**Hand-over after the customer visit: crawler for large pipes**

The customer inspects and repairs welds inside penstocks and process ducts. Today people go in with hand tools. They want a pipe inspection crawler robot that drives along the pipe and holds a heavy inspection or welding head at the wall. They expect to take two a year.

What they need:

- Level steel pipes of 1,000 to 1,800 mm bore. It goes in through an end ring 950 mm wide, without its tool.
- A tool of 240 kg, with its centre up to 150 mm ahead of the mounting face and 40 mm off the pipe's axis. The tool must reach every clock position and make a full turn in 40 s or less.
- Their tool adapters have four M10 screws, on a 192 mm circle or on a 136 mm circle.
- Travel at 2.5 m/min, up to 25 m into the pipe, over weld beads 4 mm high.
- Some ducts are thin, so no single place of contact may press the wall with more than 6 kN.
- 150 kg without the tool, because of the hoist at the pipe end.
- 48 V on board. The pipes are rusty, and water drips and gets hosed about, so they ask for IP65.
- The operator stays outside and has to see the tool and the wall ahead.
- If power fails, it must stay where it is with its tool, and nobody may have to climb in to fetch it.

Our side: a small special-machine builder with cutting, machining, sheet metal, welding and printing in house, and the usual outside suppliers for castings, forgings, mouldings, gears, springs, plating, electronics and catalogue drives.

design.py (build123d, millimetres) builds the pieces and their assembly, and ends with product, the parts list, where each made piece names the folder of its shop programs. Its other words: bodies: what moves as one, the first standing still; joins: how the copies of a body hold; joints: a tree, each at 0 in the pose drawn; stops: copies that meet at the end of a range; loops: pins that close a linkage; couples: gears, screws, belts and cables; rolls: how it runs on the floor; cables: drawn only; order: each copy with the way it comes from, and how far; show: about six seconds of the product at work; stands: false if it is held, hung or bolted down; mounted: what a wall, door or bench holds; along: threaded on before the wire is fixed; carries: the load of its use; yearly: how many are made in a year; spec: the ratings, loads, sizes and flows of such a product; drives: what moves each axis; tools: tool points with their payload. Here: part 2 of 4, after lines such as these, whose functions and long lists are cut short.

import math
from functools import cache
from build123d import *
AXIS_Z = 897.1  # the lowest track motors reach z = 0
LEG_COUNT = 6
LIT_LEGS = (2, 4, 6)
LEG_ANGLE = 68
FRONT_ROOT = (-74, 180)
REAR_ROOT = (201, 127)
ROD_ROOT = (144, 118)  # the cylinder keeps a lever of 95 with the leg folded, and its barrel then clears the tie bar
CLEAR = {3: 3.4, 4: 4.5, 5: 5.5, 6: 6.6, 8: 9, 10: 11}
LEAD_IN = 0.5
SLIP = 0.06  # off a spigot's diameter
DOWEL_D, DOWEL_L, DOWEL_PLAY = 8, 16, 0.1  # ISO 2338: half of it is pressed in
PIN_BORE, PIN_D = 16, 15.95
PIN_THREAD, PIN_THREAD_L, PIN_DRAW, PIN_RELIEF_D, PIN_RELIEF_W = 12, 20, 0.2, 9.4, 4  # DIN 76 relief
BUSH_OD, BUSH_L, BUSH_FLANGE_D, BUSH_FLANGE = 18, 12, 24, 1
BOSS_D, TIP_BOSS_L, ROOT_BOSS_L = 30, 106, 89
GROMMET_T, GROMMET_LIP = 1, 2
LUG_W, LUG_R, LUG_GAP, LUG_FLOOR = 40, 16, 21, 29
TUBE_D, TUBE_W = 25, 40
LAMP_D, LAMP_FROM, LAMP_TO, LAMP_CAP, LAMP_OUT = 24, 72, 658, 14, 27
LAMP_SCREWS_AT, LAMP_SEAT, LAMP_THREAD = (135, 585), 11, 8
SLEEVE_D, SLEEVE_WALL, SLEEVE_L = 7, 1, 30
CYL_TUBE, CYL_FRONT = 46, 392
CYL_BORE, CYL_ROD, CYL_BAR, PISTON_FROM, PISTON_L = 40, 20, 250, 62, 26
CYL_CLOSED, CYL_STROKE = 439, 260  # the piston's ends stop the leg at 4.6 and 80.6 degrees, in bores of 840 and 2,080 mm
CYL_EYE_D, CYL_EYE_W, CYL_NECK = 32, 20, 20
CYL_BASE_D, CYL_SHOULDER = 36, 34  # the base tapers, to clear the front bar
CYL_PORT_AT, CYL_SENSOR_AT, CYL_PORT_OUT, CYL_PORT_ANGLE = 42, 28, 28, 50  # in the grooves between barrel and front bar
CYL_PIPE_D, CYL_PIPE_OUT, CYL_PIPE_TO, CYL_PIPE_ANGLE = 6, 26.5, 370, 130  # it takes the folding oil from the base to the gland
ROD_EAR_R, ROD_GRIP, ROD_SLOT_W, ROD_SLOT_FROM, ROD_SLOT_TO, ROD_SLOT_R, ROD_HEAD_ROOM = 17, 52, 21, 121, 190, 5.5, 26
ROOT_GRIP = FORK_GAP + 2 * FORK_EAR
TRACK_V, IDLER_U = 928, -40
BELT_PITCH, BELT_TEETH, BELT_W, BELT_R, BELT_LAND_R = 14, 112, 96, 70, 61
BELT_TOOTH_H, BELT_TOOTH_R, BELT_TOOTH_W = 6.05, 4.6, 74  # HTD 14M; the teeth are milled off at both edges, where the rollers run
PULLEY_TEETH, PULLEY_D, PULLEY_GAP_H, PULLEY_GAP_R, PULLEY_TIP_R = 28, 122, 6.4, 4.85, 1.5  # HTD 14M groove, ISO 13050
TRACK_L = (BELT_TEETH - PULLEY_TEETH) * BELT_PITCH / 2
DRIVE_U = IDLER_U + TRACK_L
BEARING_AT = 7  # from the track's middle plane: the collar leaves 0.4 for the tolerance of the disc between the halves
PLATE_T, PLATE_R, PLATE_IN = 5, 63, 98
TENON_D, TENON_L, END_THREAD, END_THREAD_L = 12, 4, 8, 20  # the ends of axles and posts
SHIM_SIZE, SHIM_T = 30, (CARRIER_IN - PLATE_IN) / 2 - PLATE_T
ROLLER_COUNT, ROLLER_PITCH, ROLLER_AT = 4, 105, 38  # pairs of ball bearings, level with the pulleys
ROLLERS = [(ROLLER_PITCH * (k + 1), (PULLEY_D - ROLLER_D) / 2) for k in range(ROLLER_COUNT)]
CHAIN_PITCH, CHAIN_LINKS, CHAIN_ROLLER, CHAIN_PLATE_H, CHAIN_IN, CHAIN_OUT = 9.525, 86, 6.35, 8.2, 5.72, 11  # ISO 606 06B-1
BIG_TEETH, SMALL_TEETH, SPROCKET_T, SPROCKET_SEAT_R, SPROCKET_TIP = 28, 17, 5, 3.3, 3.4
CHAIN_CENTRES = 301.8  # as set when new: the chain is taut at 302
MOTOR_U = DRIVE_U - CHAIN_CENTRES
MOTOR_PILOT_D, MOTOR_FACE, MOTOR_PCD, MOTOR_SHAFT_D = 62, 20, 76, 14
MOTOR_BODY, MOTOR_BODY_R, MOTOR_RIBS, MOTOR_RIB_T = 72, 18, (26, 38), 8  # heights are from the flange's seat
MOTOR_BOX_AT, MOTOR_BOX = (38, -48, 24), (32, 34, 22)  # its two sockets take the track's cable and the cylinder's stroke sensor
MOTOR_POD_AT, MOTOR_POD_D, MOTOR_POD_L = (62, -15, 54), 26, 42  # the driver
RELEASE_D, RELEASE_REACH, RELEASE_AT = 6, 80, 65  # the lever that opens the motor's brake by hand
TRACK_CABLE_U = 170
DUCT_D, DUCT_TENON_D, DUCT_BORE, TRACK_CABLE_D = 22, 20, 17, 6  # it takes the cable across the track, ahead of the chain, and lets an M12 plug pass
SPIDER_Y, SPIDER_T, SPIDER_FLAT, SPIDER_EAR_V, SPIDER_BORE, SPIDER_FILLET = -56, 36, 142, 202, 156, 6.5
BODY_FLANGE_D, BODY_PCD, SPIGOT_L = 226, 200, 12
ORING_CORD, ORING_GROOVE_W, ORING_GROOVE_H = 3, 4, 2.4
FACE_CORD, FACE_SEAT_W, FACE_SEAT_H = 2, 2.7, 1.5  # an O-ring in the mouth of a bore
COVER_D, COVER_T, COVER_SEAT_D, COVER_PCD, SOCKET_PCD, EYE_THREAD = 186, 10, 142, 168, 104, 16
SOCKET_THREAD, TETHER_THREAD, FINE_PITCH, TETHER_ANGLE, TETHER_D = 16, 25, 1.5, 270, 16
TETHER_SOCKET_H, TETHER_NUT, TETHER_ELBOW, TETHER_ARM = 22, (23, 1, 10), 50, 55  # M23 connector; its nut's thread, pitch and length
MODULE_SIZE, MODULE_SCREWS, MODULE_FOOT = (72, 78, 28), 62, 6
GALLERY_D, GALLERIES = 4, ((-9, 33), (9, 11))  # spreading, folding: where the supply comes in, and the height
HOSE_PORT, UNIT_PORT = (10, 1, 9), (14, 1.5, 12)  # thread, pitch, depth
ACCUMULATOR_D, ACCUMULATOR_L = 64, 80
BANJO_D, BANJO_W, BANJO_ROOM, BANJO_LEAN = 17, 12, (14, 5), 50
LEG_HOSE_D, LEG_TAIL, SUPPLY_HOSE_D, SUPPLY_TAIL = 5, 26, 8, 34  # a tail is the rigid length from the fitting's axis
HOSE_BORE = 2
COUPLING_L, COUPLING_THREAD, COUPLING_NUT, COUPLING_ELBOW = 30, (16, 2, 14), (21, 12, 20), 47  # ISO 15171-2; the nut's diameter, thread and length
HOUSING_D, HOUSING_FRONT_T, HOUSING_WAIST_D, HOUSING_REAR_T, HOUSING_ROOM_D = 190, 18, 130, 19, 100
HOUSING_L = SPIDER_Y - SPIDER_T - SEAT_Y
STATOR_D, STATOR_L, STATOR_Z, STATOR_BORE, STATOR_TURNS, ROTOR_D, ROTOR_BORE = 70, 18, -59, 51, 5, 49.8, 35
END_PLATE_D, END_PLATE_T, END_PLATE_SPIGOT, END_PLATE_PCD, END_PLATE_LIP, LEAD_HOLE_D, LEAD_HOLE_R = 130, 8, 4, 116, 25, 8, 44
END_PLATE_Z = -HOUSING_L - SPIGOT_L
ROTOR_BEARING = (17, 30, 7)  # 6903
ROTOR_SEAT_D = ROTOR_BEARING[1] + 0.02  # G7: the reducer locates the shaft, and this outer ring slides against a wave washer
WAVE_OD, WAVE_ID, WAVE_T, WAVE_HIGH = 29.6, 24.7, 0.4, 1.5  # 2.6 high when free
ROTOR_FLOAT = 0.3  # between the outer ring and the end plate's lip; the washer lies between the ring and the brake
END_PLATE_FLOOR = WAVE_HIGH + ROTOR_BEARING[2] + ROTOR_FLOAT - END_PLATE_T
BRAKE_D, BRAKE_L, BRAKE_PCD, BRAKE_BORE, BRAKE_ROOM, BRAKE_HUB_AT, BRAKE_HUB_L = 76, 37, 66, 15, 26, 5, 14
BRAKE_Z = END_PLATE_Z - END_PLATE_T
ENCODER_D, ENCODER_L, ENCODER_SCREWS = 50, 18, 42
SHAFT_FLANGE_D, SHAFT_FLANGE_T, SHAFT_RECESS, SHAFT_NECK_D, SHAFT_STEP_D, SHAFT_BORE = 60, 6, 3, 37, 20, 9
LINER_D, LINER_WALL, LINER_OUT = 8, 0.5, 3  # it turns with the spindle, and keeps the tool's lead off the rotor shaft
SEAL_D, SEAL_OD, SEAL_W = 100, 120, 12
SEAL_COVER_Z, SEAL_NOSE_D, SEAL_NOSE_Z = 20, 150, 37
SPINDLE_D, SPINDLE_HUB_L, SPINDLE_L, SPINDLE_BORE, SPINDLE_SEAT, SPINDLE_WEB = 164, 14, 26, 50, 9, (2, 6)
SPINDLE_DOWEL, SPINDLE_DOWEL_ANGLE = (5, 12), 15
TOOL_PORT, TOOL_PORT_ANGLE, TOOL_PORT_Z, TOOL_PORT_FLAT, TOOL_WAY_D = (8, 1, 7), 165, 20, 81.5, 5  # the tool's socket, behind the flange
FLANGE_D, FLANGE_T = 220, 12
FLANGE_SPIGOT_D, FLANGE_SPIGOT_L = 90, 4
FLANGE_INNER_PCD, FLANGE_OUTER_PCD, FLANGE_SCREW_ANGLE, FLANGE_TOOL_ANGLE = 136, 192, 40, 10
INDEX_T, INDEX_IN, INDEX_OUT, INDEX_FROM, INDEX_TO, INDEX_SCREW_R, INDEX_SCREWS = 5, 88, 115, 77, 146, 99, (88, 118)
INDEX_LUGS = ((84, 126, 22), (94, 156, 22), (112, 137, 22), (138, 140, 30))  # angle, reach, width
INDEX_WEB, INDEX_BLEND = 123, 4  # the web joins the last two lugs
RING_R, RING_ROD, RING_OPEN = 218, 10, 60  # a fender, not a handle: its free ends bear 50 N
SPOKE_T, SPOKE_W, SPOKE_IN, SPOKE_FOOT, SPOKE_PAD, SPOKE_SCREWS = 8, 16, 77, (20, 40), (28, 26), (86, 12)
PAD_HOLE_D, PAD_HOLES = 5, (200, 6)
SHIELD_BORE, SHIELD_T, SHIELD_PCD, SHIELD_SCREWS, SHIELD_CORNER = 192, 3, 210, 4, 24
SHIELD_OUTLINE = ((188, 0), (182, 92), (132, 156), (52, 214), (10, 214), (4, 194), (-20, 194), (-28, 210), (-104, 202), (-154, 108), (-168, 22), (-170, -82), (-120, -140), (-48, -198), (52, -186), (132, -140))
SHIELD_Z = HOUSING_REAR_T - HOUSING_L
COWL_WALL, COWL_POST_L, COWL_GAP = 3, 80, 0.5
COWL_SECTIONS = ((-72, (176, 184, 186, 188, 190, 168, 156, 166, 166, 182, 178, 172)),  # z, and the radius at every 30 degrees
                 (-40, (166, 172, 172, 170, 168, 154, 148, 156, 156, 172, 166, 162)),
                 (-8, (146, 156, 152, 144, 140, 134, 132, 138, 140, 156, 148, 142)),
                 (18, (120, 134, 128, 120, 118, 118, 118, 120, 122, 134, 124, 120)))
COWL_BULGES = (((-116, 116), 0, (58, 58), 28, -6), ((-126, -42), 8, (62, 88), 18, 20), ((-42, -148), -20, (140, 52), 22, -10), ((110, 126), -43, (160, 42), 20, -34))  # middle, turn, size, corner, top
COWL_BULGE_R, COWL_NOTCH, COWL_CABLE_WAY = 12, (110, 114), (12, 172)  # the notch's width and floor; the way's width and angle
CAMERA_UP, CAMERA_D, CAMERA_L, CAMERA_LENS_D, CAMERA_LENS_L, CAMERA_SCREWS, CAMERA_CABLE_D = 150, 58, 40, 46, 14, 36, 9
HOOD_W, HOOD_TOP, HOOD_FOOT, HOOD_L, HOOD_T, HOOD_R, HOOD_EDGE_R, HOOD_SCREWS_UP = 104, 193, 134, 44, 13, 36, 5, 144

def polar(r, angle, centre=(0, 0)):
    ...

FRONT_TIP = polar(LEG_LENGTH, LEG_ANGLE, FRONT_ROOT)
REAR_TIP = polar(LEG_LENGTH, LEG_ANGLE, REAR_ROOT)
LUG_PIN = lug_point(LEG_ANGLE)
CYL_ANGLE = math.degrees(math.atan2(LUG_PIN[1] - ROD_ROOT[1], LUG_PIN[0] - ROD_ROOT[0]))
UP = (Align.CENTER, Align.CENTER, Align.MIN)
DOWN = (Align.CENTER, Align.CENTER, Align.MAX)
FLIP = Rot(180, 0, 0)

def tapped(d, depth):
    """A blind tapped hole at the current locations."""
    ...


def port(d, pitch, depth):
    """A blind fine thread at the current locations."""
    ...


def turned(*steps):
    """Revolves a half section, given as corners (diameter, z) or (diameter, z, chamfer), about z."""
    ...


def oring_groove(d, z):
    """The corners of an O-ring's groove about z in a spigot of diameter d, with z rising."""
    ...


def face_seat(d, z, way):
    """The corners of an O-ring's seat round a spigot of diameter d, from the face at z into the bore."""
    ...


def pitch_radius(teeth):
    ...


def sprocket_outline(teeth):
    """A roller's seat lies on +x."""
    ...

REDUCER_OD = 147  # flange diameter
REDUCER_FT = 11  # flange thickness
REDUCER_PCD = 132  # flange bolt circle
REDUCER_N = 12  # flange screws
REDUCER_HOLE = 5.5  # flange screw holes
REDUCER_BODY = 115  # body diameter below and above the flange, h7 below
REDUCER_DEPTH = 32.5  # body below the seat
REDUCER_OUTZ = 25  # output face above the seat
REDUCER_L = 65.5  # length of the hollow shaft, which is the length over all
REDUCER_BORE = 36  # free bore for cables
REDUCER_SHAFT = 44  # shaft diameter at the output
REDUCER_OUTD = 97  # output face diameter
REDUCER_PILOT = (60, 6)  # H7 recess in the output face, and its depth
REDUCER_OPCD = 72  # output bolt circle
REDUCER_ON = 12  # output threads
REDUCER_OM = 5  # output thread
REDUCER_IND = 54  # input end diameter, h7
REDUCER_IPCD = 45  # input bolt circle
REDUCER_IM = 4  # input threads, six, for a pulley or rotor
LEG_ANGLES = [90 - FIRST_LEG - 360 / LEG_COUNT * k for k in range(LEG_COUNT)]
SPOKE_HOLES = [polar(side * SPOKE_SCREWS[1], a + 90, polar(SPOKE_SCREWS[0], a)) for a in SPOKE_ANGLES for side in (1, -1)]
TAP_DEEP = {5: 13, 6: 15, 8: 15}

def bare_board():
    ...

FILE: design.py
def make_auxiliary_board():
    return bare_board()


# ---------------------------------------------------------------- Head
def make_hub_housing():
    """The reducer seats on z = 0."""
    flange, stack_end = HOUSING_REAR_T - HOUSING_L, STATOR_Z - STATOR_L - 3
    with BuildPart() as housing:
        turned((HOUSING_ROOM_D, END_PLATE_Z, LEAD_IN), (SPIDER_BORE - SLIP, END_PLATE_Z, 1), *oring_groove(SPIDER_BORE, -HOUSING_L - SPIGOT_L / 2), (SPIDER_BORE - SLIP, -HOUSING_L), (BODY_FLANGE_D, -HOUSING_L, 1),
               (BODY_FLANGE_D, flange, 1), (HOUSING_WAIST_D, flange), (HOUSING_WAIST_D, -HOUSING_FRONT_T), (HOUSING_D, -HOUSING_FRONT_T), (HOUSING_D, 0, 1),
               *face_seat(REDUCER_BODY, 0, -1), (REDUCER_BODY, -FACE_SEAT_H, 0.3), (REDUCER_BODY, STATOR_Z + STATOR_TURNS),
               (STATOR_D - 3, STATOR_Z + STATOR_TURNS), (STATOR_D - 3, STATOR_Z), (STATOR_D, STATOR_Z), (STATOR_D, stack_end, LEAD_IN), (HOUSING_ROOM_D, stack_end))
        with PolarLocations(REDUCER_PCD / 2, REDUCER_N):
            tapped(5, TAP_DEEP[5])
        with Locations((0, 0, -HOUSING_L)):
            with PolarLocations(BODY_PCD / 2, LEG_COUNT):
                Cylinder(10 / 2, HOUSING_REAR_T, align=UP, mode=Mode.SUBTRACT)  # M10
            with PolarLocations(SHIELD_PCD / 2, SHIELD_SCREWS, 45):
                Cylinder(5 / 2, HOUSING_REAR_T, align=UP, mode=Mode.SUBTRACT)  # M5
        with Locations(Pos(0, 0, END_PLATE_Z) * FLIP):
            with PolarLocations(END_PLATE_PCD / 2, 4, 45):
                tapped(5, TAP_DEEP[5])
    return housing.part


def make_motor_end_plate():
    """It seats on z = 0. The bearing goes in from its back, and the brake shuts it in."""
    with BuildPart() as plate:
        turned((ROTOR_SEAT_D, -END_PLATE_T, LEAD_IN), (END_PLATE_D, -END_PLATE_T, 1), (END_PLATE_D, 0), (HOUSING_ROOM_D - SLIP, 0), (HOUSING_ROOM_D - SLIP, END_PLATE_SPIGOT, LEAD_IN),
               (END_PLATE_LIP, END_PLATE_SPIGOT), (END_PLATE_LIP, END_PLATE_FLOOR), (ROTOR_SEAT_D, END_PLATE_FLOOR))
        with PolarLocations(END_PLATE_PCD / 2, 4, 45):
            Hole(CLEAR[5] / 2)
        with PolarLocations(BRAKE_PCD / 2, 3):
            Hole(4 / 2)  # M4
        with Locations((0, -LEAD_HOLE_R)):
            Hole(LEAD_HOLE_D / 2)
    return plate.part


INPUT_Z = REDUCER_OUTZ + 1 - REDUCER_L
ROTOR_BEARING_Z = END_PLATE_Z + END_PLATE_FLOOR - ROTOR_FLOAT
BRAKE_HUB_Z = BRAKE_Z - BRAKE_HUB_AT
SHAFT_END_Z = BRAKE_Z - BRAKE_L - ENCODER_L + 4
BRAKE_KEY = (5, 3, 12, 1.9)  # DIN 6885-3, low: width, height, length, depth in the shaft
SMALL_CLIP = (14.3, 1.1)  # DIN 471 for 15
LINER_L = REDUCER_OUTZ + SPINDLE_WEB[1] - BRAKE_Z + BRAKE_L + ENCODER_L + LINER_OUT


def make_rotor_shaft():
    clip, rotor_end = BRAKE_HUB_Z - BRAKE_HUB_L, STATOR_Z - STATOR_L
    tail = BRAKE_BORE - 0.02
    with BuildPart() as shaft:
        turned((SHAFT_BORE, SHAFT_END_Z, 1), (tail, SHAFT_END_Z, LEAD_IN), (tail, clip - SMALL_CLIP[1]), (SMALL_CLIP[0], clip - SMALL_CLIP[1]), (SMALL_CLIP[0], clip), (tail, clip), (tail, BRAKE_HUB_Z),
               (ROTOR_BEARING[0], BRAKE_HUB_Z, 0.3), (ROTOR_BEARING[0], ROTOR_BEARING_Z), (SHAFT_STEP_D, ROTOR_BEARING_Z), (SHAFT_STEP_D, rotor_end), (ROTOR_BORE - 0.04, rotor_end, LEAD_IN), (ROTOR_BORE - 0.04, STATOR_Z),
               (SHAFT_NECK_D, STATOR_Z), (SHAFT_NECK_D, INPUT_Z - SHAFT_FLANGE_T), (SHAFT_FLANGE_D, INPUT_Z - SHAFT_FLANGE_T, LEAD_IN), (SHAFT_FLANGE_D, INPUT_Z + SHAFT_RECESS, LEAD_IN),
               (REDUCER_IND + 0.02, INPUT_Z + SHAFT_RECESS, LEAD_IN), (REDUCER_IND + 0.02, INPUT_Z), (SHAFT_BORE, INPUT_Z, 1))
        with Locations((0, 0, INPUT_Z)):
            with PolarLocations(REDUCER_IPCD / 2, 6):
                Hole(CLEAR[4] / 2, SHAFT_FLANGE_T)
        with BuildSketch(Plane(origin=(0, BRAKE_BORE / 2, BRAKE_HUB_Z - BRAKE_HUB_L / 2), x_dir=(0, 0, 1), z_dir=(0, 1, 0))):
            SlotOverall(BRAKE_KEY[2], BRAKE_KEY[0])
        extrude(amount=-BRAKE_KEY[3], mode=Mode.SUBTRACT)
    return shaft.part


def make_seal_cover():
    with BuildPart() as cover:
        turned((REDUCER_OD + 1, 1), (HOUSING_D, 1, LEAD_IN), (HOUSING_D, SEAL_COVER_Z, 1), (SEAL_NOSE_D, SEAL_COVER_Z), (SEAL_NOSE_D, SEAL_NOSE_Z, 1), (SEAL_OD, SEAL_NOSE_Z, LEAD_IN), (SEAL_OD, SEAL_NOSE_Z - SEAL_W - 0.5),
               (REDUCER_BODY + 0.1, SEAL_NOSE_Z - SEAL_W - 0.5), (REDUCER_BODY + 0.1, REDUCER_FT + FACE_SEAT_H, 0.3), *face_seat(REDUCER_BODY, REDUCER_FT, 1)[::-1], (REDUCER_OD + 1, REDUCER_FT))
        with Locations((0, 0, SEAL_NOSE_Z)):
            with PolarLocations(REDUCER_PCD / 2, REDUCER_N):
                CounterBoreHole(CLEAR[5] / 2, 9.5 / 2, SEAL_NOSE_Z - SEAL_COVER_Z)
        with Locations(*SPOKE_HOLES):
            Hole(5 / 2)  # M5
    return cover.part


TOOL_SOCKET = Rot(0, 0, TOOL_PORT_ANGLE) * Location((TOOL_PORT_FLAT, 0, TOOL_PORT_Z), (0, 90, 0))
SPINDLE_DOWEL_AT = polar(REDUCER_OPCD / 2, SPINDLE_DOWEL_ANGLE)


def make_spindle():
    """It seats on the reducer's output at z = 0, with a spigot in the output's recess."""
    floor, pilot, tip = SPINDLE_L - FLANGE_SPIGOT_L - 0.5, REDUCER_PILOT[0] - SLIP / 2, 0.5 - REDUCER_PILOT[1]
    with BuildPart() as spindle:
        turned((0, SPINDLE_WEB[0]), (SPINDLE_BORE, SPINDLE_WEB[0]), (SPINDLE_BORE, tip), (pilot, tip, LEAD_IN), (pilot, 0), (SEAL_D, 0, 0.8), (SEAL_D, SPINDLE_HUB_L), (SPINDLE_D, SPINDLE_HUB_L, 1), (SPINDLE_D, SPINDLE_L, LEAD_IN),
               *face_seat(FLANGE_SPIGOT_D, SPINDLE_L, -1), (FLANGE_SPIGOT_D, SPINDLE_L - FACE_SEAT_H, 0.3), (FLANGE_SPIGOT_D, floor), (SPINDLE_BORE, floor), (SPINDLE_BORE, SPINDLE_WEB[1]), (0, SPINDLE_WEB[1]))
        Hole((LINER_D + DOWEL_PLAY) / 2)
        with Locations((0, 0, SPINDLE_L)):
            with PolarLocations(REDUCER_OPCD / 2, REDUCER_ON):
                CounterBoreHole(CLEAR[5] / 2, 9.5 / 2, SPINDLE_L - SPINDLE_SEAT)
            with PolarLocations(FLANGE_INNER_PCD / 2, 4, FLANGE_SCREW_ANGLE):
                Hole(8 / 2)  # M8
        with Locations(Pos(*SPINDLE_DOWEL_AT) * FLIP):
            Hole((SPINDLE_DOWEL[0] + DOWEL_PLAY) / 2, SPINDLE_DOWEL[1] / 2 + 1)
        with Locations(TOOL_SOCKET):
            Box(SPINDLE_L, SPINDLE_BORE, 2, align=UP, mode=Mode.SUBTRACT)  # the socket's flat
            port(*TOOL_PORT)
            Hole(TOOL_WAY_D / 2, TOOL_PORT_FLAT - SPINDLE_BORE / 2 + 1)
    return spindle.part


def make_shaft_liner():
    return make_ring(LINER_D - 2 * LINER_WALL, LINER_D, LINER_L)


TOOL_HOLES = [polar(d / 2, a + 90 * k) for d, a in ((FLANGE_OUTER_PCD, FLANGE_SCREW_ANGLE), (FLANGE_INNER_PCD, FLANGE_TOOL_ANGLE)) for k in range(4)]
INDEX_HOLES = [polar(INDEX_SCREW_R, a) for a in INDEX_SCREWS]
FLANGE_SINK_D, INDEX_THREAD = 18, 8


def make_tool_flange():
    with BuildPart() as flange:
        turned((0, -FLANGE_SPIGOT_L), (FLANGE_SPIGOT_D - SLIP, -FLANGE_SPIGOT_L, LEAD_IN), (FLANGE_SPIGOT_D - SLIP, 0), (FLANGE_D, 0, LEAD_IN), (FLANGE_D, FLANGE_T, 1), (0, FLANGE_T))
        with Locations((0, 0, FLANGE_T)):
            with PolarLocations(FLANGE_INNER_PCD / 2, 4, FLANGE_SCREW_ANGLE):
                CounterSinkHole(CLEAR[8] / 2, FLANGE_SINK_D / 2, counter_sink_angle=90)
            with Locations(*TOOL_HOLES):
                Hole(10 / 2)  # M10
        with Locations(*[Pos(x, y) * FLIP for x, y in INDEX_HOLES]):
            tapped(4, INDEX_THREAD)
    return flange.part


def sector(r, start, end):
    with BuildSketch(mode=Mode.PRIVATE) as wedge:
        Circle(r)
        Polygon((0, 0), polar(2 * r, start), polar(2 * r, end), align=None, mode=Mode.INTERSECT)
    return wedge.sketch


def make_index_plate():
    """Its lugs show the roll angle, and take the ties of a tool's cables."""
    with BuildPart() as plate:
        with BuildSketch():
            add(sector(INDEX_OUT, INDEX_FROM, INDEX_TO))
            add(sector(INDEX_WEB, INDEX_LUGS[-2][0], INDEX_LUGS[-1][0]))
            for angle, reach, width in INDEX_LUGS:
                with PolarLocations(reach, 1, angle):
                    SlotOverall(reach - INDEX_IN - 2, width, align=(Align.MAX, Align.CENTER))
            Circle(INDEX_IN, mode=Mode.SUBTRACT)
            for grow in (INDEX_BLEND, -2 * INDEX_BLEND, INDEX_BLEND):  # rounds the inside corners, then the outside ones
                offset(amount=grow)
            with Locations(*INDEX_HOLES):
                Circle(CLEAR[4] / 2, mode=Mode.SUBTRACT)
        extrude(amount=INDEX_T)
    return plate.part


def make_guard_ring():
    with BuildPart() as ring:
        with BuildSketch(Plane.XZ.rotated((0, 0, 90 + RING_OPEN / 2))):
            with Locations((RING_R, 0)):
                Circle(RING_ROD / 2)
        revolve(axis=Axis.Z, revolution_arc=360 - RING_OPEN)
    return ring.part


def make_ring_spoke():
    end = RING_R - RING_ROD / 2
    with BuildPart() as spoke:
        with BuildSketch():
            with Locations((SPOKE_IN, 0)):
                Rectangle(end - SPOKE_IN, SPOKE_W, align=(Align.MIN, Align.CENTER))
                RectangleRounded(*SPOKE_FOOT, 3, align=(Align.MIN, Align.CENTER))
            with Locations((end + 3, 0)):
                RectangleRounded(SPOKE_PAD[0] + 3, SPOKE_PAD[1], 2, align=(Align.MAX, Align.CENTER))
            Circle(end, mode=Mode.INTERSECT)
            with Locations(*[(SPOKE_SCREWS[0], side * SPOKE_SCREWS[1]) for side in (1, -1)]):
                Circle(CLEAR[5] / 2, mode=Mode.SUBTRACT)
            with Locations(*[(PAD_HOLES[0], side * PAD_HOLES[1]) for side in (1, -1)]):
                Circle(PAD_HOLE_D / 2, mode=Mode.SUBTRACT)
        extrude(amount=SPOKE_T)
    return spoke.part


CAMERA_HOLES = [(side * CAMERA_SCREWS / 2, CAMERA_UP) for side in (1, -1)]
HOOD_HOLES = [(side * (HOOD_W - HOOD_T) / 2, HOOD_SCREWS_UP) for side in (1, -1)]
COWL_FACE = SHIELD_Z + SHIELD_T + COWL_POST_L + COWL_WALL


def make_hub_shield():
    """It carries camera and hood, and shuts the back of the cowl."""
    with BuildPart() as shield:
        with BuildSketch() as flat:
            Polygon(*SHIELD_OUTLINE, align=None)
            fillet([v for v in flat.vertices() if abs(v.X) > CAMERA_D / 2], SHIELD_CORNER)
            fillet([v for v in flat.vertices() if abs(v.X) < CAMERA_D / 2 and (round(v.X), round(v.Y)) in SHIELD_OUTLINE], CAMERA_CABLE_D)
            Circle(SHIELD_BORE / 2, mode=Mode.SUBTRACT)
            with PolarLocations(SHIELD_PCD / 2, SHIELD_SCREWS, 45):
                Circle(CLEAR[5] / 2, mode=Mode.SUBTRACT)
            with Locations(*CAMERA_HOLES, *HOOD_HOLES):
                Circle(CLEAR[5] / 2, mode=Mode.SUBTRACT)
        extrude(amount=SHIELD_T)
    return shield.part

def cowl_body(inset):
    """The cowl as a solid, so far inside its skin."""
    back = COWL_SECTIONS[0][0]
    with BuildPart(mode=Mode.PRIVATE) as body:
        for z, radii in COWL_SECTIONS:
            with BuildSketch(Plane.XY.offset(z)):
                make_face(Edge.make_spline([polar(r - 1.3 * inset, 360 / len(radii) * k) for k, r in enumerate(radii)], periodic=True, parameters=list(range(len(radii) + 1))))
        loft()
        split(bisect_by=Plane.XY.offset(COWL_FACE - inset), keep=Keep.BOTTOM)
        for middle, turn, (long, wide), corner, top in COWL_BULGES:
            with BuildPart() as bulge:
                with BuildSketch(Location((*middle, back + 1), (0, 0, turn))):
                    RectangleRounded(long - 2 * inset, wide - 2 * inset, corner - inset)
                extrude(amount=top - inset - back - 1)
                fillet(bulge.edges().group_by(Axis.Z)[-1], COWL_BULGE_R - inset)
        with BuildSketch():
            with Locations((0, COWL_NOTCH[1] - inset)):
                RectangleRounded(COWL_NOTCH[0] + 2 * inset, HOOD_TOP, COWL_BULGE_R + inset, align=(Align.CENTER, Align.MIN))
        extrude(amount=HOUSING_L, both=True, mode=Mode.SUBTRACT)  # the camera's bay
    return body.part


def make_hub_cowl():
    """A fender round the roll drive, which hangs on four posts; the camera's spare cable is stowed in it. The reducer's seat is z = 0."""
    rim, (way_w, way_angle) = SHIELD_Z + SHIELD_T + COWL_GAP, COWL_CABLE_WAY
    with BuildPart() as cowl:
        add(cowl_body(0))
        split(bisect_by=Plane.XY.offset(rim))
        add(cowl_body(COWL_WALL), mode=Mode.SUBTRACT)
        Hole(SHIELD_BORE / 2)
        with PolarLocations(SHIELD_PCD / 2, SHIELD_SCREWS, 45):
            Hole(CLEAR[5] / 2)
        for angle in (90, way_angle):
            with BuildSketch(Plane(origin=(0, 0, rim), x_dir=(0, 0, 1), z_dir=(*polar(1, angle), 0))):
                SlotCenterToCenter(2 * way_w, way_w)
            extrude(amount=HOOD_TOP, mode=Mode.SUBTRACT)  # the cable's ways
    return cowl.part


def make_camera_hood():
    """An arch that stands on the shield at z = 0, about the robot's axis."""
    with BuildPart() as hood:
        with BuildSketch():
            with Locations((0, HOOD_TOP - HOOD_W)):
                RectangleRounded(HOOD_W, 2 * HOOD_W, HOOD_R)
                RectangleRounded(HOOD_W - 2 * HOOD_T, 2 * (HOOD_W - HOOD_T), HOOD_R - HOOD_T, mode=Mode.SUBTRACT)
            with Locations((0, HOOD_FOOT)):
                Rectangle(HOOD_W, HOOD_W, align=(Align.CENTER, Align.MIN), mode=Mode.INTERSECT)
                with GridLocations(HOOD_W - HOOD_T, 0, 2, 1):
                    Circle(HOOD_T / 2)
        extrude(amount=HOOD_L)
        fillet(hood.edges().group_by(Axis.Z)[-1], HOOD_EDGE_R)
        with Locations(*[Pos(x, y) * FLIP for x, y in HOOD_HOLES]):
            tapped(5, TAP_DEEP[5])
    return hood.part


# ---------------------------------------------------------------- Bought units
def cylinder_port(x, side, angle=CYL_PORT_ANGLE):
    return Location((x, 0, 0), (90 - side * angle, 0, 0))


def make_cylinder_barrel():
    """The base eye is on z and the rod leaves along +x; both ports and the sensor's socket lie at the base."""
    with BuildPart() as barrel:
        with BuildSketch() as section:
            Polygon((CYL_NECK, 0), (CYL_FRONT, 0), (CYL_FRONT, CYL_TUBE / 2), (CYL_SHOULDER, CYL_TUBE / 2), (CYL_NECK, CYL_BASE_D / 2), align=None)
            chamfer(section.vertices().sort_by_distance((CYL_FRONT, CYL_TUBE / 2, 0))[0], 1.5)
        revolve(axis=Axis.X)
        with BuildSketch(Plane.YZ.offset(CYL_FRONT - 14), Plane.YZ.offset(PISTON_FROM - 4)):
            Circle(CYL_TUBE / 2)
            Circle(CYL_TUBE / 2 - 0.6, mode=Mode.SUBTRACT)
        extrude(amount=1, mode=Mode.SUBTRACT)  # joints of gland and base
        with BuildSketch():
            Circle(CYL_EYE_D / 2)
            Rectangle(CYL_NECK + 2, 24, align=(Align.MIN, Align.CENTER))
            Circle(BUSH_OD / 2, mode=Mode.SUBTRACT)
        extrude(amount=CYL_EYE_W / 2, both=True)
        with Locations(cylinder_port(CYL_PORT_AT, 1), cylinder_port(CYL_PORT_AT, -1)):  # banjo unions
            Cylinder(6, CYL_PORT_OUT + 5, align=UP)
            with Locations(Location((0, 0, CYL_PORT_OUT), (0, 90, 0))):
                Cylinder(4, 12, align=UP)
        with Locations(cylinder_port(CYL_SENSOR_AT, 1)):
            Cylinder(5, CYL_PORT_OUT, align=UP)
        with Locations(*[cylinder_port(x, -1, CYL_PIPE_ANGLE) for x in (CYL_PORT_AT, CYL_PIPE_TO)]):
            Cylinder(CYL_PIPE_D / 2 + 1, CYL_PIPE_OUT + CYL_PIPE_D / 2 + 0.5, align=UP)
        with Locations(cylinder_port(CYL_PORT_AT, -1, CYL_PIPE_ANGLE) * Location((0, 0, CYL_PIPE_OUT), (0, 90, 0))):
            Cylinder(CYL_PIPE_D / 2, CYL_PIPE_TO - CYL_PORT_AT, align=UP)  # transfer pipe
        with BuildSketch(Plane.YZ.offset(PISTON_FROM)):
            Circle(CYL_BORE / 2)
        extrude(amount=CYL_STROKE + PISTON_L, mode=Mode.SUBTRACT)
        with BuildSketch(Plane.YZ.offset(PISTON_FROM)):
            Circle(CYL_ROD / 2 + 0.04)
        extrude(amount=CYL_FRONT, mode=Mode.SUBTRACT)
    return barrel.part


def make_cylinder_rod():
    """Drawn closed, in the barrel's frame."""
    with BuildPart() as rod:
        with BuildSketch(Plane.YZ.offset(PISTON_FROM)):
            Circle(CYL_BORE / 2 - 0.04)
        extrude(amount=PISTON_L)
        with BuildSketch(Plane.YZ.offset(PISTON_FROM)):
            Circle(CYL_ROD / 2)
        extrude(amount=CYL_CLOSED - CYL_EYE_D / 2 - PISTON_FROM)
        with Locations((CYL_CLOSED, 0, 0)):
            Box(CYL_EYE_D / 2, CYL_ROD, CYL_EYE_W - 2, align=(Align.MAX, Align.CENTER, Align.CENTER))
            Cylinder(CYL_EYE_D / 2 - 1, CYL_EYE_W)
            Hole(BUSH_OD / 2)
    return rod.part


def hexagon(flats, z, height):
    with BuildSketch(Plane.XY.offset(z), mode=Mode.PRIVATE) as section:
        RegularPolygon(flats / 2, 6, major_radius=False)
    extrude(section.sketch, amount=height)


def make_accumulator():
    """It seats on z = 0; the gas valve's cap is on top."""
    d, _, depth = UNIT_PORT
    with BuildPart() as vessel:
        with Locations((0, 0, 9)):
            Cylinder(ACCUMULATOR_D / 2, ACCUMULATOR_L - 19, align=UP)
        fillet(vessel.edges().filter_by(GeomType.CIRCLE), 21)
        turned((0, 2 - depth), (d, 2 - depth, 1), (d, 0), (d, ACCUMULATOR_L - 11), (20, ACCUMULATOR_L - 11), (20, ACCUMULATOR_L, 1), (0, ACCUMULATOR_L))
        hexagon(19, 0, 9)
    return vessel.part


def make_hose_coupling():
    """ISO 15171-2; it seats on z = 0, and shuts itself when its hose is taken off."""
    (d, _, depth), (nose, _, length) = HOSE_PORT, COUPLING_THREAD
    with BuildPart() as coupling:
        turned((0, 2 - depth), (d, 2 - depth, 0.6), (d, 0), (13, 0), (13, COUPLING_L - length), (nose, COUPLING_L - length), (nose, COUPLING_L, 1), (0, COUPLING_L))
        hexagon(17, 0, 9)
        Hole(HOSE_BORE / 2)
    return coupling.part


def make_hose_elbow():
    """Drawn in the coupling's frame; its nut is turned by hand, and the hose's ferrule lies along +x."""
    nose, (nut, thread_l, nut_l) = COUPLING_THREAD[0], COUPLING_NUT
    mouth = COUPLING_L - thread_l
    with BuildPart() as elbow:
        turned((nose, mouth), (nut, mouth, 1), (nut, mouth + nut_l, 1.5), (12, mouth + nut_l), (12, COUPLING_ELBOW + 7, 2), (0, COUPLING_ELBOW + 7), (0, COUPLING_ELBOW + 2),
               (HOSE_BORE, COUPLING_ELBOW + 2), (HOSE_BORE, COUPLING_L), (nose, COUPLING_L))
        with Locations(Location((3, 0, COUPLING_ELBOW), (0, 90, 0))):
            Cylinder(SUPPLY_HOSE_D / 2 + 1.5, SUPPLY_TAIL - 3, align=UP)
        with Locations(Location((0, 0, COUPLING_ELBOW), (0, 90, 0))):
            Cylinder(HOSE_BORE / 2 + 0.5, SUPPLY_TAIL, align=UP, mode=Mode.SUBTRACT)
    return elbow.part


def make_hose_eye():
    """A banjo on z, with the hose's ferrule along +x."""
    with BuildPart() as eye:
        Cylinder(BANJO_D / 2, BANJO_W, align=UP)
        with Locations(Location((0, 0, BANJO_W / 2), (0, 90, 0))):
            Cylinder(LEG_HOSE_D / 2 + 1.5, LEG_TAIL, align=UP)
            Cylinder(HOSE_BORE / 2, LEG_TAIL, align=UP, mode=Mode.SUBTRACT)
        with Locations((0, 0, BANJO_W / 2)):
            Cylinder(BANJO_ROOM[0] / 2, BANJO_ROOM[1], mode=Mode.SUBTRACT)
        Hole(HOSE_PORT[0] / 2 + 0.1)
    return eye.part


def make_hollow_bolt():
    """The block's face is z = 0."""
    d, _, depth = HOSE_PORT
    with BuildPart() as bolt:
        turned((0, 2 - depth), (d, 2 - depth, 0.6), (d, BANJO_W), (0, BANJO_W))
        hexagon(14, BANJO_W, 6)
        with Locations(Pos(0, 0, 2 - depth) * FLIP):
            Hole(GALLERY_D / 2, depth + BANJO_W - 4)
        with Locations(Location((0, 0, BANJO_W / 2), (0, 90, 0))):
            Cylinder(GALLERY_D / 2 - 0.5, d + 1, mode=Mode.SUBTRACT)
    return bolt.part


def make_grommet(d, wall, slot):
    """It lines a slot on +z in a tube along x."""
    long, wide = slot
    with BuildPart() as grommet:
        with BuildSketch():
            SlotOverall(long + 2 * GROMMET_LIP, wide + 2 * GROMMET_LIP)
        extrude(amount=d)
        with BuildSketch(Plane.YZ):
            for outer, inner in ((d / 2 + GROMMET_T, d / 2), (d / 2 - wall, d / 2 - wall - GROMMET_T)):
                Circle(outer)
                Circle(inner, mode=Mode.SUBTRACT)
        extrude(amount=long, both=True, mode=Mode.INTERSECT)  # lips
        with BuildSketch():
            SlotOverall(long, wide)
        extrude(amount=d)
        with BuildSketch(Plane.YZ):
            Circle(d / 2 + GROMMET_T)
            Circle(d / 2 - wall - GROMMET_T, mode=Mode.SUBTRACT)
        extrude(amount=long, both=True, mode=Mode.INTERSECT)  # waist
        with BuildSketch():
            SlotOverall(long - 2 * GROMMET_T, wide - 2 * GROMMET_T)
        extrude(amount=d, mode=Mode.SUBTRACT)
    return grommet.part


def make_track_belt():
    """The idler's axle is on z."""
    per_end, run, crown = PULLEY_TEETH // 2, int(TRACK_L / BELT_PITCH), BELT_LAND_R - BELT_TOOTH_H
    teeth = [Location((x, 0, 0), (0, 0, start + 180 / per_end * k)) for x, start in ((TRACK_L, -90), (0, 90)) for k in range(per_end + 1)]
    teeth += [Location((BELT_PITCH * k, 0, 0), (0, 0, turn)) for k in range(1, run) for turn in (90, -90)]
    with BuildPart() as belt:
        with BuildSketch(Pos(TRACK_L / 2, 0)):
            SlotCenterToCenter(TRACK_L, 2 * BELT_R)
            SlotCenterToCenter(TRACK_L, 2 * BELT_LAND_R, mode=Mode.SUBTRACT)
        extrude(amount=BELT_W / 2, both=True)
        with BuildSketch():
            with Locations(*[tooth * Pos(crown + BELT_TOOTH_H, 0) for tooth in teeth]):
                SlotOverall(2 * BELT_TOOTH_H, 2 * BELT_TOOTH_R)
        extrude(amount=BELT_TOOTH_W / 2, both=True)
    return belt.part


def make_shim():
    """It slides over its screw along -y."""
    with BuildPart() as shim:
        with BuildSketch():
            RectangleRounded(SHIM_SIZE, SHIM_SIZE, 3)
            with Locations((0, -SHIM_SIZE / 2)):
                SlotCenterToCenter(SHIM_SIZE, CLEAR[END_THREAD], 90, mode=Mode.SUBTRACT)
        extrude(amount=SHIM_T)
    return shim.part


def make_drive_chain():
    small, big = pitch_radius(SMALL_TEETH), pitch_radius(BIG_TEETH)
    leave = 90 + math.degrees(math.asin((big - small) / CHAIN_CENTRES))
    on_big, on_small = leave / 360 * BIG_TEETH, (180 - leave) / 360 * SMALL_TEETH
    start, end = Vector(polar(big, leave, (CHAIN_CENTRES, 0))), Vector(polar(small, leave))
    rollers = []
    for k in range(CHAIN_LINKS // 2 + 1):
        if k <= on_big:
            x, y = polar(big, k * 360 / BIG_TEETH, (CHAIN_CENTRES, 0))
        elif CHAIN_LINKS / 2 - k <= on_small:
            x, y = polar(small, 180 - (CHAIN_LINKS / 2 - k) * 360 / SMALL_TEETH)
        else:
            x, y, _ = start + (end - start) * ((k - on_big) / (CHAIN_LINKS / 2 - on_big - on_small))
        rollers += [(x, y), (x, -y)] if abs(y) > 0.01 else [(x, 0)]
    with BuildPart() as chain:
        with BuildSketch(Plane.XY.offset(CHAIN_IN / 2), Plane.XY.offset(-CHAIN_OUT / 2)):
            for grow, mode in ((CHAIN_PLATE_H / 2, Mode.ADD), (-CHAIN_PLATE_H / 2, Mode.SUBTRACT)):
                far, near = [[polar(r + grow, a, (x, 0)) for a in angles] for r, x, angles in ((big, CHAIN_CENTRES, (-leave, 0, leave)), (small, 0, (leave, 180, -leave)))]
                with BuildLine():
                    ThreePointArc(*far)
                    Line(far[2], near[0])
                    ThreePointArc(*near)
                    Line(near[2], far[0])
                make_face(mode=mode)
        extrude(amount=(CHAIN_OUT - CHAIN_IN) / 2)
        with Locations(*rollers):
            Cylinder(CHAIN_ROLLER / 2, CHAIN_IN)
    return chain.part


MOTOR_KEY = (5, 5, 20, 3)  # DIN 6885: width, height, length, depth in the shaft
SPROCKET_HUB_D, SPROCKET_HUB_TO, MOTOR_KEY_W = 32, 18, 8.5


def make_motor_sprocket():
    with BuildPart() as sprocket:
        extrude(sprocket_outline(SMALL_TEETH), amount=SPROCKET_T / 2, both=True)
        Cylinder(SPROCKET_HUB_D / 2, SPROCKET_HUB_TO, align=UP)
        Hole(MOTOR_SHAFT_D / 2)
        Box(MOTOR_KEY[0], MOTOR_SHAFT_D / 2 + 2.3, 3 * SPROCKET_HUB_TO, align=(Align.CENTER, Align.MIN, Align.CENTER), mode=Mode.SUBTRACT)
        with Locations(Location((0, SPROCKET_HUB_D / 2, 11), (-90, 0, 0))):
            Hole(5 / 2, SPROCKET_HUB_D / 2)
    return sprocket.part


PLATE_OUT = PLATE_IN / 2 + PLATE_T
MOTOR_SOCKETS = [Pos(0, 0, PLATE_OUT) * Pos(*MOTOR_BOX_AT) * side for side in (Location((-MOTOR_BOX[0] / 2, 0, 0), (0, -90, 0)), Location((0, -MOTOR_BOX[1] / 2, 0), (90, 0, 0)))]  # IEC 61076-2 M12


def make_track_motor():
    """z = 0 is the track's middle plane: gearbox inside the side plate; flange, ribbed motor, driver, open-framed brake and encoder outside."""
    seat = PLATE_OUT
    with BuildPart() as motor:
        turned((MOTOR_SHAFT_D + 0.1, MOTOR_FACE), (MOTOR_PILOT_D, MOTOR_FACE, 1), (MOTOR_PILOT_D, seat), (70, seat), (70, seat + 10, 1), (66, seat + 10), (66, seat + 23, 1), (56, seat + 23), (56, seat + 46),
               (40, seat + 46), (40, seat + 53), (74, seat + 53, 1), (74, seat + 60, 1), (44, seat + 60), (44, seat + 70), (68, seat + 70, 1), (68, seat + 76, 2), (24, seat + 76), (24, seat + 80), (36, seat + 80, 1), (36, seat + 88, 2),
               (0, seat + 88), (0, MOTOR_FACE + 24), (MOTOR_SHAFT_D + 0.1, MOTOR_FACE + 24))
        with Locations((0, 0, seat)):
            with PolarLocations(MOTOR_PCD / 2, 4):
                Cylinder(7, 9.5, align=UP)  # the flange's ears
        with BuildSketch(*[Plane.XY.offset(seat + z) for z in MOTOR_RIBS]):
            RectangleRounded(MOTOR_BODY, MOTOR_BODY, MOTOR_BODY_R)
        extrude(amount=MOTOR_RIB_T)
        with Locations((0, 0, seat + MOTOR_RIBS[0] + 1)):
            with PolarLocations(MOTOR_BODY / 2 + 1, 4, 45):
                Cylinder(5.5, 26.5, align=UP)  # tie rods
            with PolarLocations(27, 3, 30):
                Cylinder(4, 53, align=UP)  # the brake's pillars
        with Locations(Pos(0, 0, seat) * Pos(*MOTOR_BOX_AT)):
            Box(*MOTOR_BOX)
        with Locations(*MOTOR_SOCKETS):
            Hole(12 / 2, 9)
        with Locations(Pos(0, 0, seat) * Location(MOTOR_POD_AT, (0, 90, 0))):
            Cylinder(MOTOR_POD_D / 2, MOTOR_POD_L, align=UP)
            Cylinder(MOTOR_POD_D / 2 - 4, MOTOR_POD_AT[0] - 14, align=DOWN)
            Cylinder(MOTOR_POD_D / 2 + 2, 7)
        with Locations(Location((0, 0, seat + RELEASE_AT), (0, 90, 0))):
            Cylinder(RELEASE_D / 2, RELEASE_REACH, align=UP)
        with BuildLine() as lead:
            FilletPolyline((0, -30, seat + 43), (0, -52, seat + 43), (0, -46, seat + 84), (0, -14, seat + 84), radius=12)
        with BuildSketch(Plane.XZ.offset(30) * Pos(0, seat + 43)):
            Circle(2)
        sweep(path=lead.line)  # the encoder's lead, in a tube
        with Locations(Pos(0, 0, seat) * FLIP):
            with PolarLocations(MOTOR_PCD / 2, 4):
                Hole(5 / 2, 9)
    return motor.part


def make_track_motor_shaft():
    with BuildPart() as shaft:
        turned((0, -3), (MOTOR_SHAFT_D, -3, LEAD_IN), (MOTOR_SHAFT_D, MOTOR_FACE + 23.9), (0, MOTOR_FACE + 23.9))
        with BuildSketch(Plane(origin=(0, MOTOR_SHAFT_D / 2, MOTOR_KEY_W), x_dir=(0, 0, 1), z_dir=(0, 1, 0))):
            SlotOverall(MOTOR_KEY[2], MOTOR_KEY[0])
        extrude(amount=-MOTOR_KEY[3], mode=Mode.SUBTRACT)
    return shaft.part


def make_key(width, height, length, depth):
    """It lies along x, on the floor of its keyway."""
    with BuildPart() as key:
        with BuildSketch():
            SlotOverall(length, width)
        extrude(amount=height)
        chamfer(key.faces().filter_by(Axis.Z).edges(), 0.3 if width > 4 else 0.2)
    return key.part


def make_tube_lamp():
    with BuildPart() as lamp:
        with BuildSketch(Plane.YZ.offset(LAMP_FROM)):
            Circle(LAMP_D / 2)
        extrude(amount=LAMP_TO - LAMP_FROM)
        chamfer(lamp.edges().filter_by(GeomType.CIRCLE), 2)
        with BuildSketch(Plane.YZ.offset(LAMP_FROM + LAMP_CAP), Plane.YZ.offset(LAMP_TO - LAMP_CAP - 1)):
            Circle(LAMP_D / 2)
            Circle(LAMP_D / 2 - 0.6, mode=Mode.SUBTRACT)
        extrude(amount=1, mode=Mode.SUBTRACT)  # end caps
        with Locations(*[Location((x, -LAMP_D / 2, 0), (90, 0, 0)) for x in LAMP_SCREWS_AT]):
            CounterBoreHole(4 / 2, SLEEVE_D / 2 + 1, LAMP_D / 2 - LAMP_SEAT, LAMP_D / 2 - LAMP_SEAT + LAMP_THREAD)
    return lamp.part


def make_roll_stator():
    with BuildPart() as stator:
        turned((STATOR_BORE, 0), (STATOR_BORE + 2, 0), (STATOR_BORE + 2, STATOR_TURNS, 1), (STATOR_D - 4, STATOR_TURNS, 1), (STATOR_D - 4, 0), (STATOR_D - 0.04, 0), (STATOR_D - 0.04, -STATOR_L), (STATOR_D - 4, -STATOR_L),
               (STATOR_D - 4, -STATOR_L - STATOR_TURNS, 1), (STATOR_BORE + 2, -STATOR_L - STATOR_TURNS, 1), (STATOR_BORE + 2, -STATOR_L), (STATOR_BORE, -STATOR_L))
    return stator.part


def make_ring(bore, outside, width):
    with BuildPart() as ring:
        Cylinder(outside / 2, width, align=UP)
        Hole(bore / 2)
    return ring.part


def make_brake_body():
    """It seats on z = 0 and stands on -z, with its own friction flange."""
    with BuildPart() as body:
        turned((BRAKE_ROOM, 0), (BRAKE_D, 0), (BRAKE_D, -BRAKE_L, 1), (BRAKE_ROOM, -BRAKE_L), (BRAKE_ROOM, -BRAKE_HUB_AT - 5.6), (58, -BRAKE_HUB_AT - 5.6), (58, -BRAKE_HUB_AT), (BRAKE_ROOM, -BRAKE_HUB_AT))
        with PolarLocations(BRAKE_PCD / 2, 3):
            Hole(4.3 / 2)
        with Locations(*[Pos(0, side * ENCODER_SCREWS / 2, -BRAKE_L) * FLIP for side in (1, -1)]):
            Hole(3 / 2, 9)
    return body.part


def make_brake_disc():
    with BuildPart() as disc:
        turned((BRAKE_BORE, 0), (57, 0), (57, -5.5), (BRAKE_ROOM - 2, -5.5), (BRAKE_ROOM - 2, -BRAKE_HUB_L), (BRAKE_BORE, -BRAKE_HUB_L))
        Box(BRAKE_KEY[0], BRAKE_BORE / 2 + 1.4, 3 * BRAKE_HUB_L, align=(Align.CENTER, Align.MIN, Align.CENTER), mode=Mode.SUBTRACT)
    return disc.part


def make_encoder_body():
    with BuildPart() as body:
        turned((25, 0), (ENCODER_D, 0), (ENCODER_D, -ENCODER_L, 1), (0, -ENCODER_L), (0, 3 - ENCODER_L), (25, 3 - ENCODER_L))
        Hole(LINER_D / 2 + 0.1)
        with GridLocations(0, ENCODER_SCREWS, 1, 2):
            Hole(CLEAR[3] / 2)
    return body.part


def make_shaft_seal():
    with BuildPart() as seal:
        turned((SEAL_D + 4, SEAL_W), (SEAL_OD, SEAL_W, 0.6), (SEAL_OD, 0, 0.6), (SEAL_OD - 5, 0), (SEAL_OD - 5, SEAL_W - 3), (SEAL_D + 7, SEAL_W - 3), (SEAL_D + 7, 1), (SEAL_D + 4, 1), (SEAL_D, 3), (SEAL_D, 3.5))
    return seal.part


def make_camera():
    with BuildPart() as camera:
        turned((0, 0), (CAMERA_D, 0, 1), (CAMERA_D, CAMERA_L, 4), (CAMERA_LENS_D, CAMERA_L), (CAMERA_LENS_D, CAMERA_L + CAMERA_LENS_L, 1.5), (CAMERA_LENS_D - 10, CAMERA_L + CAMERA_LENS_L),
               (CAMERA_LENS_D - 16, CAMERA_L + CAMERA_LENS_L - 3), (0, CAMERA_L + CAMERA_LENS_L - 3))
        with Locations(*[Pos(x, 0) * FLIP for x, _ in CAMERA_HOLES]):
            Hole(5 / 2, 10)
    return camera.part


def make_module():
    """A potted module that hangs under the tray by two feet."""
    long, wide, high = MODULE_SIZE
    with BuildPart() as module:
        Box(long, wide, MODULE_FOOT, align=DOWN)
        Box(MODULE_SCREWS - 12, wide, high, align=DOWN)
        with GridLocations(MODULE_SCREWS, 0, 2, 1):
            Hole(CLEAR[4] / 2)
    return module.part


def make_socket():
    """IEC 61076-2-101 M12 panel socket; the plug comes from +z."""
    with BuildPart() as socket:
        with BuildSketch():
            RegularPolygon(9, 6, major_radius=False)
        extrude(amount=4)
        Cylinder(SOCKET_THREAD / 2, 15, align=DOWN)
        with Locations((0, 0, 4)):
            Hole(12 / 2, 9)
    return socket.part


def make_duct_grommet():
    """It is slit, and goes over the cable; its collar seats on z = 0."""
    with BuildPart() as grommet:
        turned((TRACK_CABLE_D, -8), (DUCT_BORE + 0.4, -8, 1), (DUCT_BORE + 0.4, 0), (DUCT_TENON_D, 0), (DUCT_TENON_D, 2, 0.8), (TRACK_CABLE_D, 2))
    return grommet.part


def make_tool_socket():
    """IEC 61076-2-104 M8 panel socket, shut by its cap."""
    d, _, depth = TOOL_PORT
    with BuildPart() as socket:
        turned((0, 2 - depth), (d, 2 - depth, LEAD_IN), (d, 3), (10, 3), (10, 11, 1), (0, 11))
        hexagon(10, 0, 3)
    return socket.part


PLUG_L = 40


def make_plug():
    with BuildPart() as plug:
        turned((0, -4), (12, -4), (12, 4), (15, 4), (15, 17, 1), (13, 17), (13, PLUG_L - 8), (9, PLUG_L), (0, PLUG_L))
    return plug.part


def make_tether_socket():
    """The hexagon seats on z = 0, and the plug comes from +z."""
    with BuildPart() as socket:
        turned((TETHER_D, -8), (TETHER_THREAD, -8, 0.7), (TETHER_THREAD, 0), (TETHER_NUT[0], 0), (TETHER_NUT[0], TETHER_SOCKET_H, LEAD_IN), (0, TETHER_SOCKET_H), (0, 0), (TETHER_D, 0))
        hexagon(28, 0, 6)
    return socket.part


def make_tether_plug():
    """Drawn in the socket's frame; the tether leaves along +y."""
    d, _, length = TETHER_NUT
    with BuildPart() as plug:
        turned((d, TETHER_SOCKET_H - length), (28, TETHER_SOCKET_H - length, 1), (28, TETHER_SOCKET_H + 10, 1), (25, TETHER_SOCKET_H + 10), (25, TETHER_ELBOW + 14, 3), (0, TETHER_ELBOW + 14), (0, TETHER_SOCKET_H), (d, TETHER_SOCKET_H))
        with Locations(Location((0, 0, TETHER_ELBOW), (-90, 0, 0))):
            Cylinder(11, TETHER_ARM, align=UP)
        with Locations(Location((0, TETHER_ARM, TETHER_ELBOW), (-90, 0, 0))):
            Cylinder(13, 18, align=DOWN)  # the cable's clamp
    return plug.part


def make_eye_bolt():
    """DIN 580 M16."""
    with BuildPart() as eye:
        turned((0, -27), (EYE_THREAD, -27, 1), (EYE_THREAD, 0), (35, 0), (35, 6), (24, 12), (0, 12))
        with Locations(Location((0, 0, 31), (90, 0, 0))):
            Torus(24.5, 7)
    return eye.part


# ---------------------------------------------------------------- Standard parts
CAP_HEAD = {3: (5.5, 2.5), 4: (7, 3), 5: (8.5, 4), 6: (10, 5), 8: (13, 6), 10: (16, 8)}  # head, key


def hexagon_socket(key, depth, top):
    with BuildSketch(Plane.XY.offset(top), mode=Mode.PRIVATE) as socket:
        RegularPolygon(key / 2, 6, major_radius=False)
    extrude(socket.sketch, amount=-depth, mode=Mode.SUBTRACT)


@cache
def make_cap_screw(d, length):
    head, key = CAP_HEAD[d]
    with BuildPart() as screw:
        turned((0, -length), (d, -length, 0.1 * d), (d, 0), (head, 0), (head, d, 0.1 * d), (0, d))
        hexagon_socket(key, 0.55 * d, d)
    return screw.part


@cache
def make_button_screw(d, length):
    head, high, key = {5: (9.5, 2.75, 3), 8: (14, 4.4, 5)}[d]
    with BuildPart() as screw:
        with BuildSketch(Plane.XZ):
            with BuildLine():
                Polyline((0.22 * head, high), (0, high), (0, -length), (0.4 * d, -length), (d / 2, 0.1 * d - length), (d / 2, 0), (head / 2, 0), (head / 2, 0.15 * high))
                RadiusArc((head / 2, 0.15 * high), (0.22 * head, high), -0.55 * head)
            make_face()
        revolve(axis=Axis.Z)
        hexagon_socket(key, 0.6 * high, high)
    return screw.part


def make_sunk_screw(d, length):
    with BuildPart() as screw:
        turned((0, -length), (d, -length, 0.6), (d, -0.62 * d), (2.24 * d, 0), (0, 0))
        hexagon_socket(5, 3, 0)
    return screw.part


def make_set_screw(d, length):
    with BuildPart() as screw:
        turned((0, -length), (d, -length, 0.6), (d, 0), (0, 0))
        hexagon_socket(d / 2, 2.5, 0)
    return screw.part


def make_lock_nut():
    with BuildPart() as nut:
        with BuildSketch():
            RegularPolygon(9, 6, major_radius=False)
        extrude(amount=10.8)
        Cylinder(8.4, 14.4, align=UP)
        chamfer(nut.edges().group_by(Axis.Z)[-1], 1.2)
        Hole(PIN_THREAD / 2)
    return nut.part


def make_wave_washer():
    wave = (WAVE_HIGH - WAVE_T) / 2
    with BuildPart() as washer:
        inner, outer = (Edge.make_spline([(*polar(d / 2, a), wave + wave * math.cos(math.radians(3 * a))) for a in range(0, 360, 10)], periodic=True) for d in (WAVE_ID, WAVE_OD))
        extrude(Face.make_surface_from_curves(inner, outer), amount=WAVE_T, dir=(0, 0, 1))
    return washer.part


def make_dowel(d, length):
    with BuildPart() as dowel:
        Cylinder(d / 2, length, align=UP)
        chamfer(dowel.edges().filter_by(GeomType.CIRCLE), 0.1 * d)
    return dowel.part


def make_standoff(d, flats, high, stud_length, depth):
    with BuildPart() as standoff:
        hexagon(flats, 0, high)
        Cylinder(d / 2, stud_length, align=DOWN)
        with Locations((0, 0, high)):
            Hole(d / 2, depth)
    return standoff.part


def make_pivot_bush():
    with BuildPart() as bush:
        turned((PIN_BORE, BUSH_FLANGE - BUSH_L), (BUSH_OD, BUSH_FLANGE - BUSH_L, 0.3), (BUSH_OD, 0), (BUSH_FLANGE_D, 0), (BUSH_FLANGE_D, BUSH_FLANGE), (PIN_BORE, BUSH_FLANGE, 0.6))
    return bush.part


def make_circlip(groove, width, lug):
    inner = groove / 2
    with BuildPart() as clip:
        with BuildSketch():
            with Locations((0, 0.2 * width)):
                Circle(inner + 0.8 * width)
            with Locations((0, -0.6 * inner)):
                Rectangle(2.7 * lug, 0.4 * inner + lug, align=(Align.CENTER, Align.MAX))
            Circle(inner + lug, mode=Mode.INTERSECT)
            Circle(inner, mode=Mode.SUBTRACT)
            Rectangle(0.8 * lug, inner + 2 * lug, align=(Align.CENTER, Align.MAX), mode=Mode.SUBTRACT)
        extrude(amount=1)
    return clip.part


def make_oring(bore, cord=ORING_CORD):
    with BuildPart() as ring:
        Torus((bore + cord) / 2, cord / 2)
    return ring.part


def make_reducer_housing():
    up = (Align.CENTER, Align.CENTER, Align.MIN)
    with BuildPart() as case:
        with Locations((0, 0, -REDUCER_DEPTH)):
            Cylinder(REDUCER_BODY / 2, REDUCER_DEPTH + REDUCER_OUTZ - 1, align=up)
        chamfer(case.edges().filter_by(GeomType.CIRCLE), 0.8)
        Cylinder(REDUCER_OD / 2, REDUCER_FT, align=up)
        with Locations((0, 0, REDUCER_FT)):
            with PolarLocations(REDUCER_PCD / 2, REDUCER_N):
                Hole(REDUCER_HOLE / 2, REDUCER_FT)
        with BuildSketch(Plane.XY.offset(0.2 * REDUCER_DEPTH - REDUCER_DEPTH)):  # joint of the input cover
            Circle(REDUCER_BODY / 2 + 1)
            Circle(REDUCER_BODY / 2 - 0.4, mode=Mode.SUBTRACT)
        extrude(amount=0.5, mode=Mode.SUBTRACT)
        with Locations((0, 0, -REDUCER_DEPTH)):
            with PolarLocations(0.43 * REDUCER_BODY, 6, start_angle=30):  # sunk screws of the cover
                Cylinder(0.035 * REDUCER_BODY, 4, mode=Mode.SUBTRACT)
        with Locations((0, 0, 2)):  # the output turns in here, on its rollers
            Cylinder(REDUCER_OUTD / 2 + 0.45, REDUCER_OUTZ, align=up, mode=Mode.SUBTRACT)
        Hole(REDUCER_SHAFT / 2 + 0.45)
    return case.part


def make_reducer_output():
    with BuildPart() as disc:
        with Locations((0, 0, 2.3)):
            Cylinder(REDUCER_OUTD / 2, REDUCER_OUTZ - 2.3, align=(Align.CENTER, Align.CENTER, Align.MIN))
        chamfer(disc.edges().filter_by(GeomType.CIRCLE), 0.5)
        with Locations((0, 0, REDUCER_OUTZ)):
            with PolarLocations(REDUCER_OPCD / 2, REDUCER_ON):
                Hole(REDUCER_OM / 2, 1.5 * REDUCER_OM)
            Hole(REDUCER_PILOT[0] / 2, REDUCER_PILOT[1])
            with Locations(SPINDLE_DOWEL_AT):
                Hole(SPINDLE_DOWEL[0] / 2, SPINDLE_DOWEL[1] / 2)
        Hole(REDUCER_SHAFT / 2 + 0.45)
    return disc.part

def make_reducer_input_shaft():
    low, up = REDUCER_OUTZ + 1 - REDUCER_L, (Align.CENTER, Align.CENTER, Align.MIN)
    with BuildPart() as shaft:
        with Locations((0, 0, low)):
            Cylinder(REDUCER_SHAFT / 2, REDUCER_L, align=up)
            Cylinder(REDUCER_IND / 2, -REDUCER_DEPTH - 0.4 - low, align=up)
        with Locations((0, 0, low)):
            with PolarLocations(REDUCER_IPCD / 2, 6):
                Cylinder(REDUCER_IM / 2, 9, mode=Mode.SUBTRACT)
        Hole(REDUCER_BORE / 2)
        chamfer(shaft.faces().sort_by(Axis.Z)[-1].edges(), 0.5)
    return shaft.part


# ---------------------------------------------------------------- Places
def on(point, w=0, turn=0):
    return Location((*point, w), (0, 0, turn))


def facing(origin, z_dir, x_dir=(1, 0, 0)):
    return Plane(origin=origin, x_dir=x_dir, z_dir=z_dir).location


def both_sides(point, w):
    """Two places that look away from the leg's middle plane."""
    return [on(point, w), on(point, -w) * FLIP]


def station(y):
    return Location((0, y, AXIS_Z), (90, 0, 0))


def ring_of(d, count, z, start=0):
    return [Pos(*polar(d / 2, start + 360 / count * k), z) for k in range(count)]


LEGS = [Location((0, 0, AXIS_Z), (0, 90 - a, 0)) * Plane.YZ.location for a in LEG_ANGLES]
LAMP_LEGS = [LEGS[n - 1] for n in LIT_LEGS]
BAR = on(FRONT_ROOT, 0, LEG_ANGLE)
FRAME = on(REAR_ROOT, 0, LEG_ANGLE)
BARREL = on(LUG_PIN, 0, CYL_ANGLE + 180)
IDLER, DRIVE, MOTOR = (IDLER_U, TRACK_V), (DRIVE_U, TRACK_V), (MOTOR_U, TRACK_V)
MOTOR_SHAFT = on(MOTOR, 0, 180)
AXLE_ENDS = [place for axle in (DRIVE, IDLER) for place in both_sides(axle, PLATE_OUT)]
ROLLER_AXES = [(IDLER_U + u, TRACK_V + v) for u, v in ROLLERS]
ROLLER_SEATS = [place for axis in ROLLER_AXES for place in both_sides(axis, ROLLER_AT)]
DUCT = on((TRACK_CABLE_U, TRACK_V))
TUBES = (TUBE_W, -TUBE_W)
SLEEVES = [facing((x, LAMP_OUT - LAMP_SEAT, w), (0, -1, 0)) for w in TUBES for x in LAMP_SCREWS_AT]
BUSHES = [*both_sides(FRONT_ROOT, ROOT_BOSS_L / 2), *both_sides(FRONT_TIP, TIP_BOSS_L / 2), *both_sides(REAR_TIP, TIP_BOSS_L / 2)]
PIVOTS = (FRONT_ROOT, FRONT_TIP, REAR_TIP)
ROOT_PINS = [fork * FLIP for fork in both_sides(REAR_ROOT, TUBE_W)]  # they go in from the channel
CLIP_PINS = [*[(fork, ROOT_GRIP) for fork in ROOT_PINS], (on(ROD_ROOT), ROD_GRIP), (on(LUG_PIN), LUG_W)]
TRACK_BEARINGS = [place for axle in (DRIVE, IDLER) for place in both_sides(axle, BEARING_AT)]
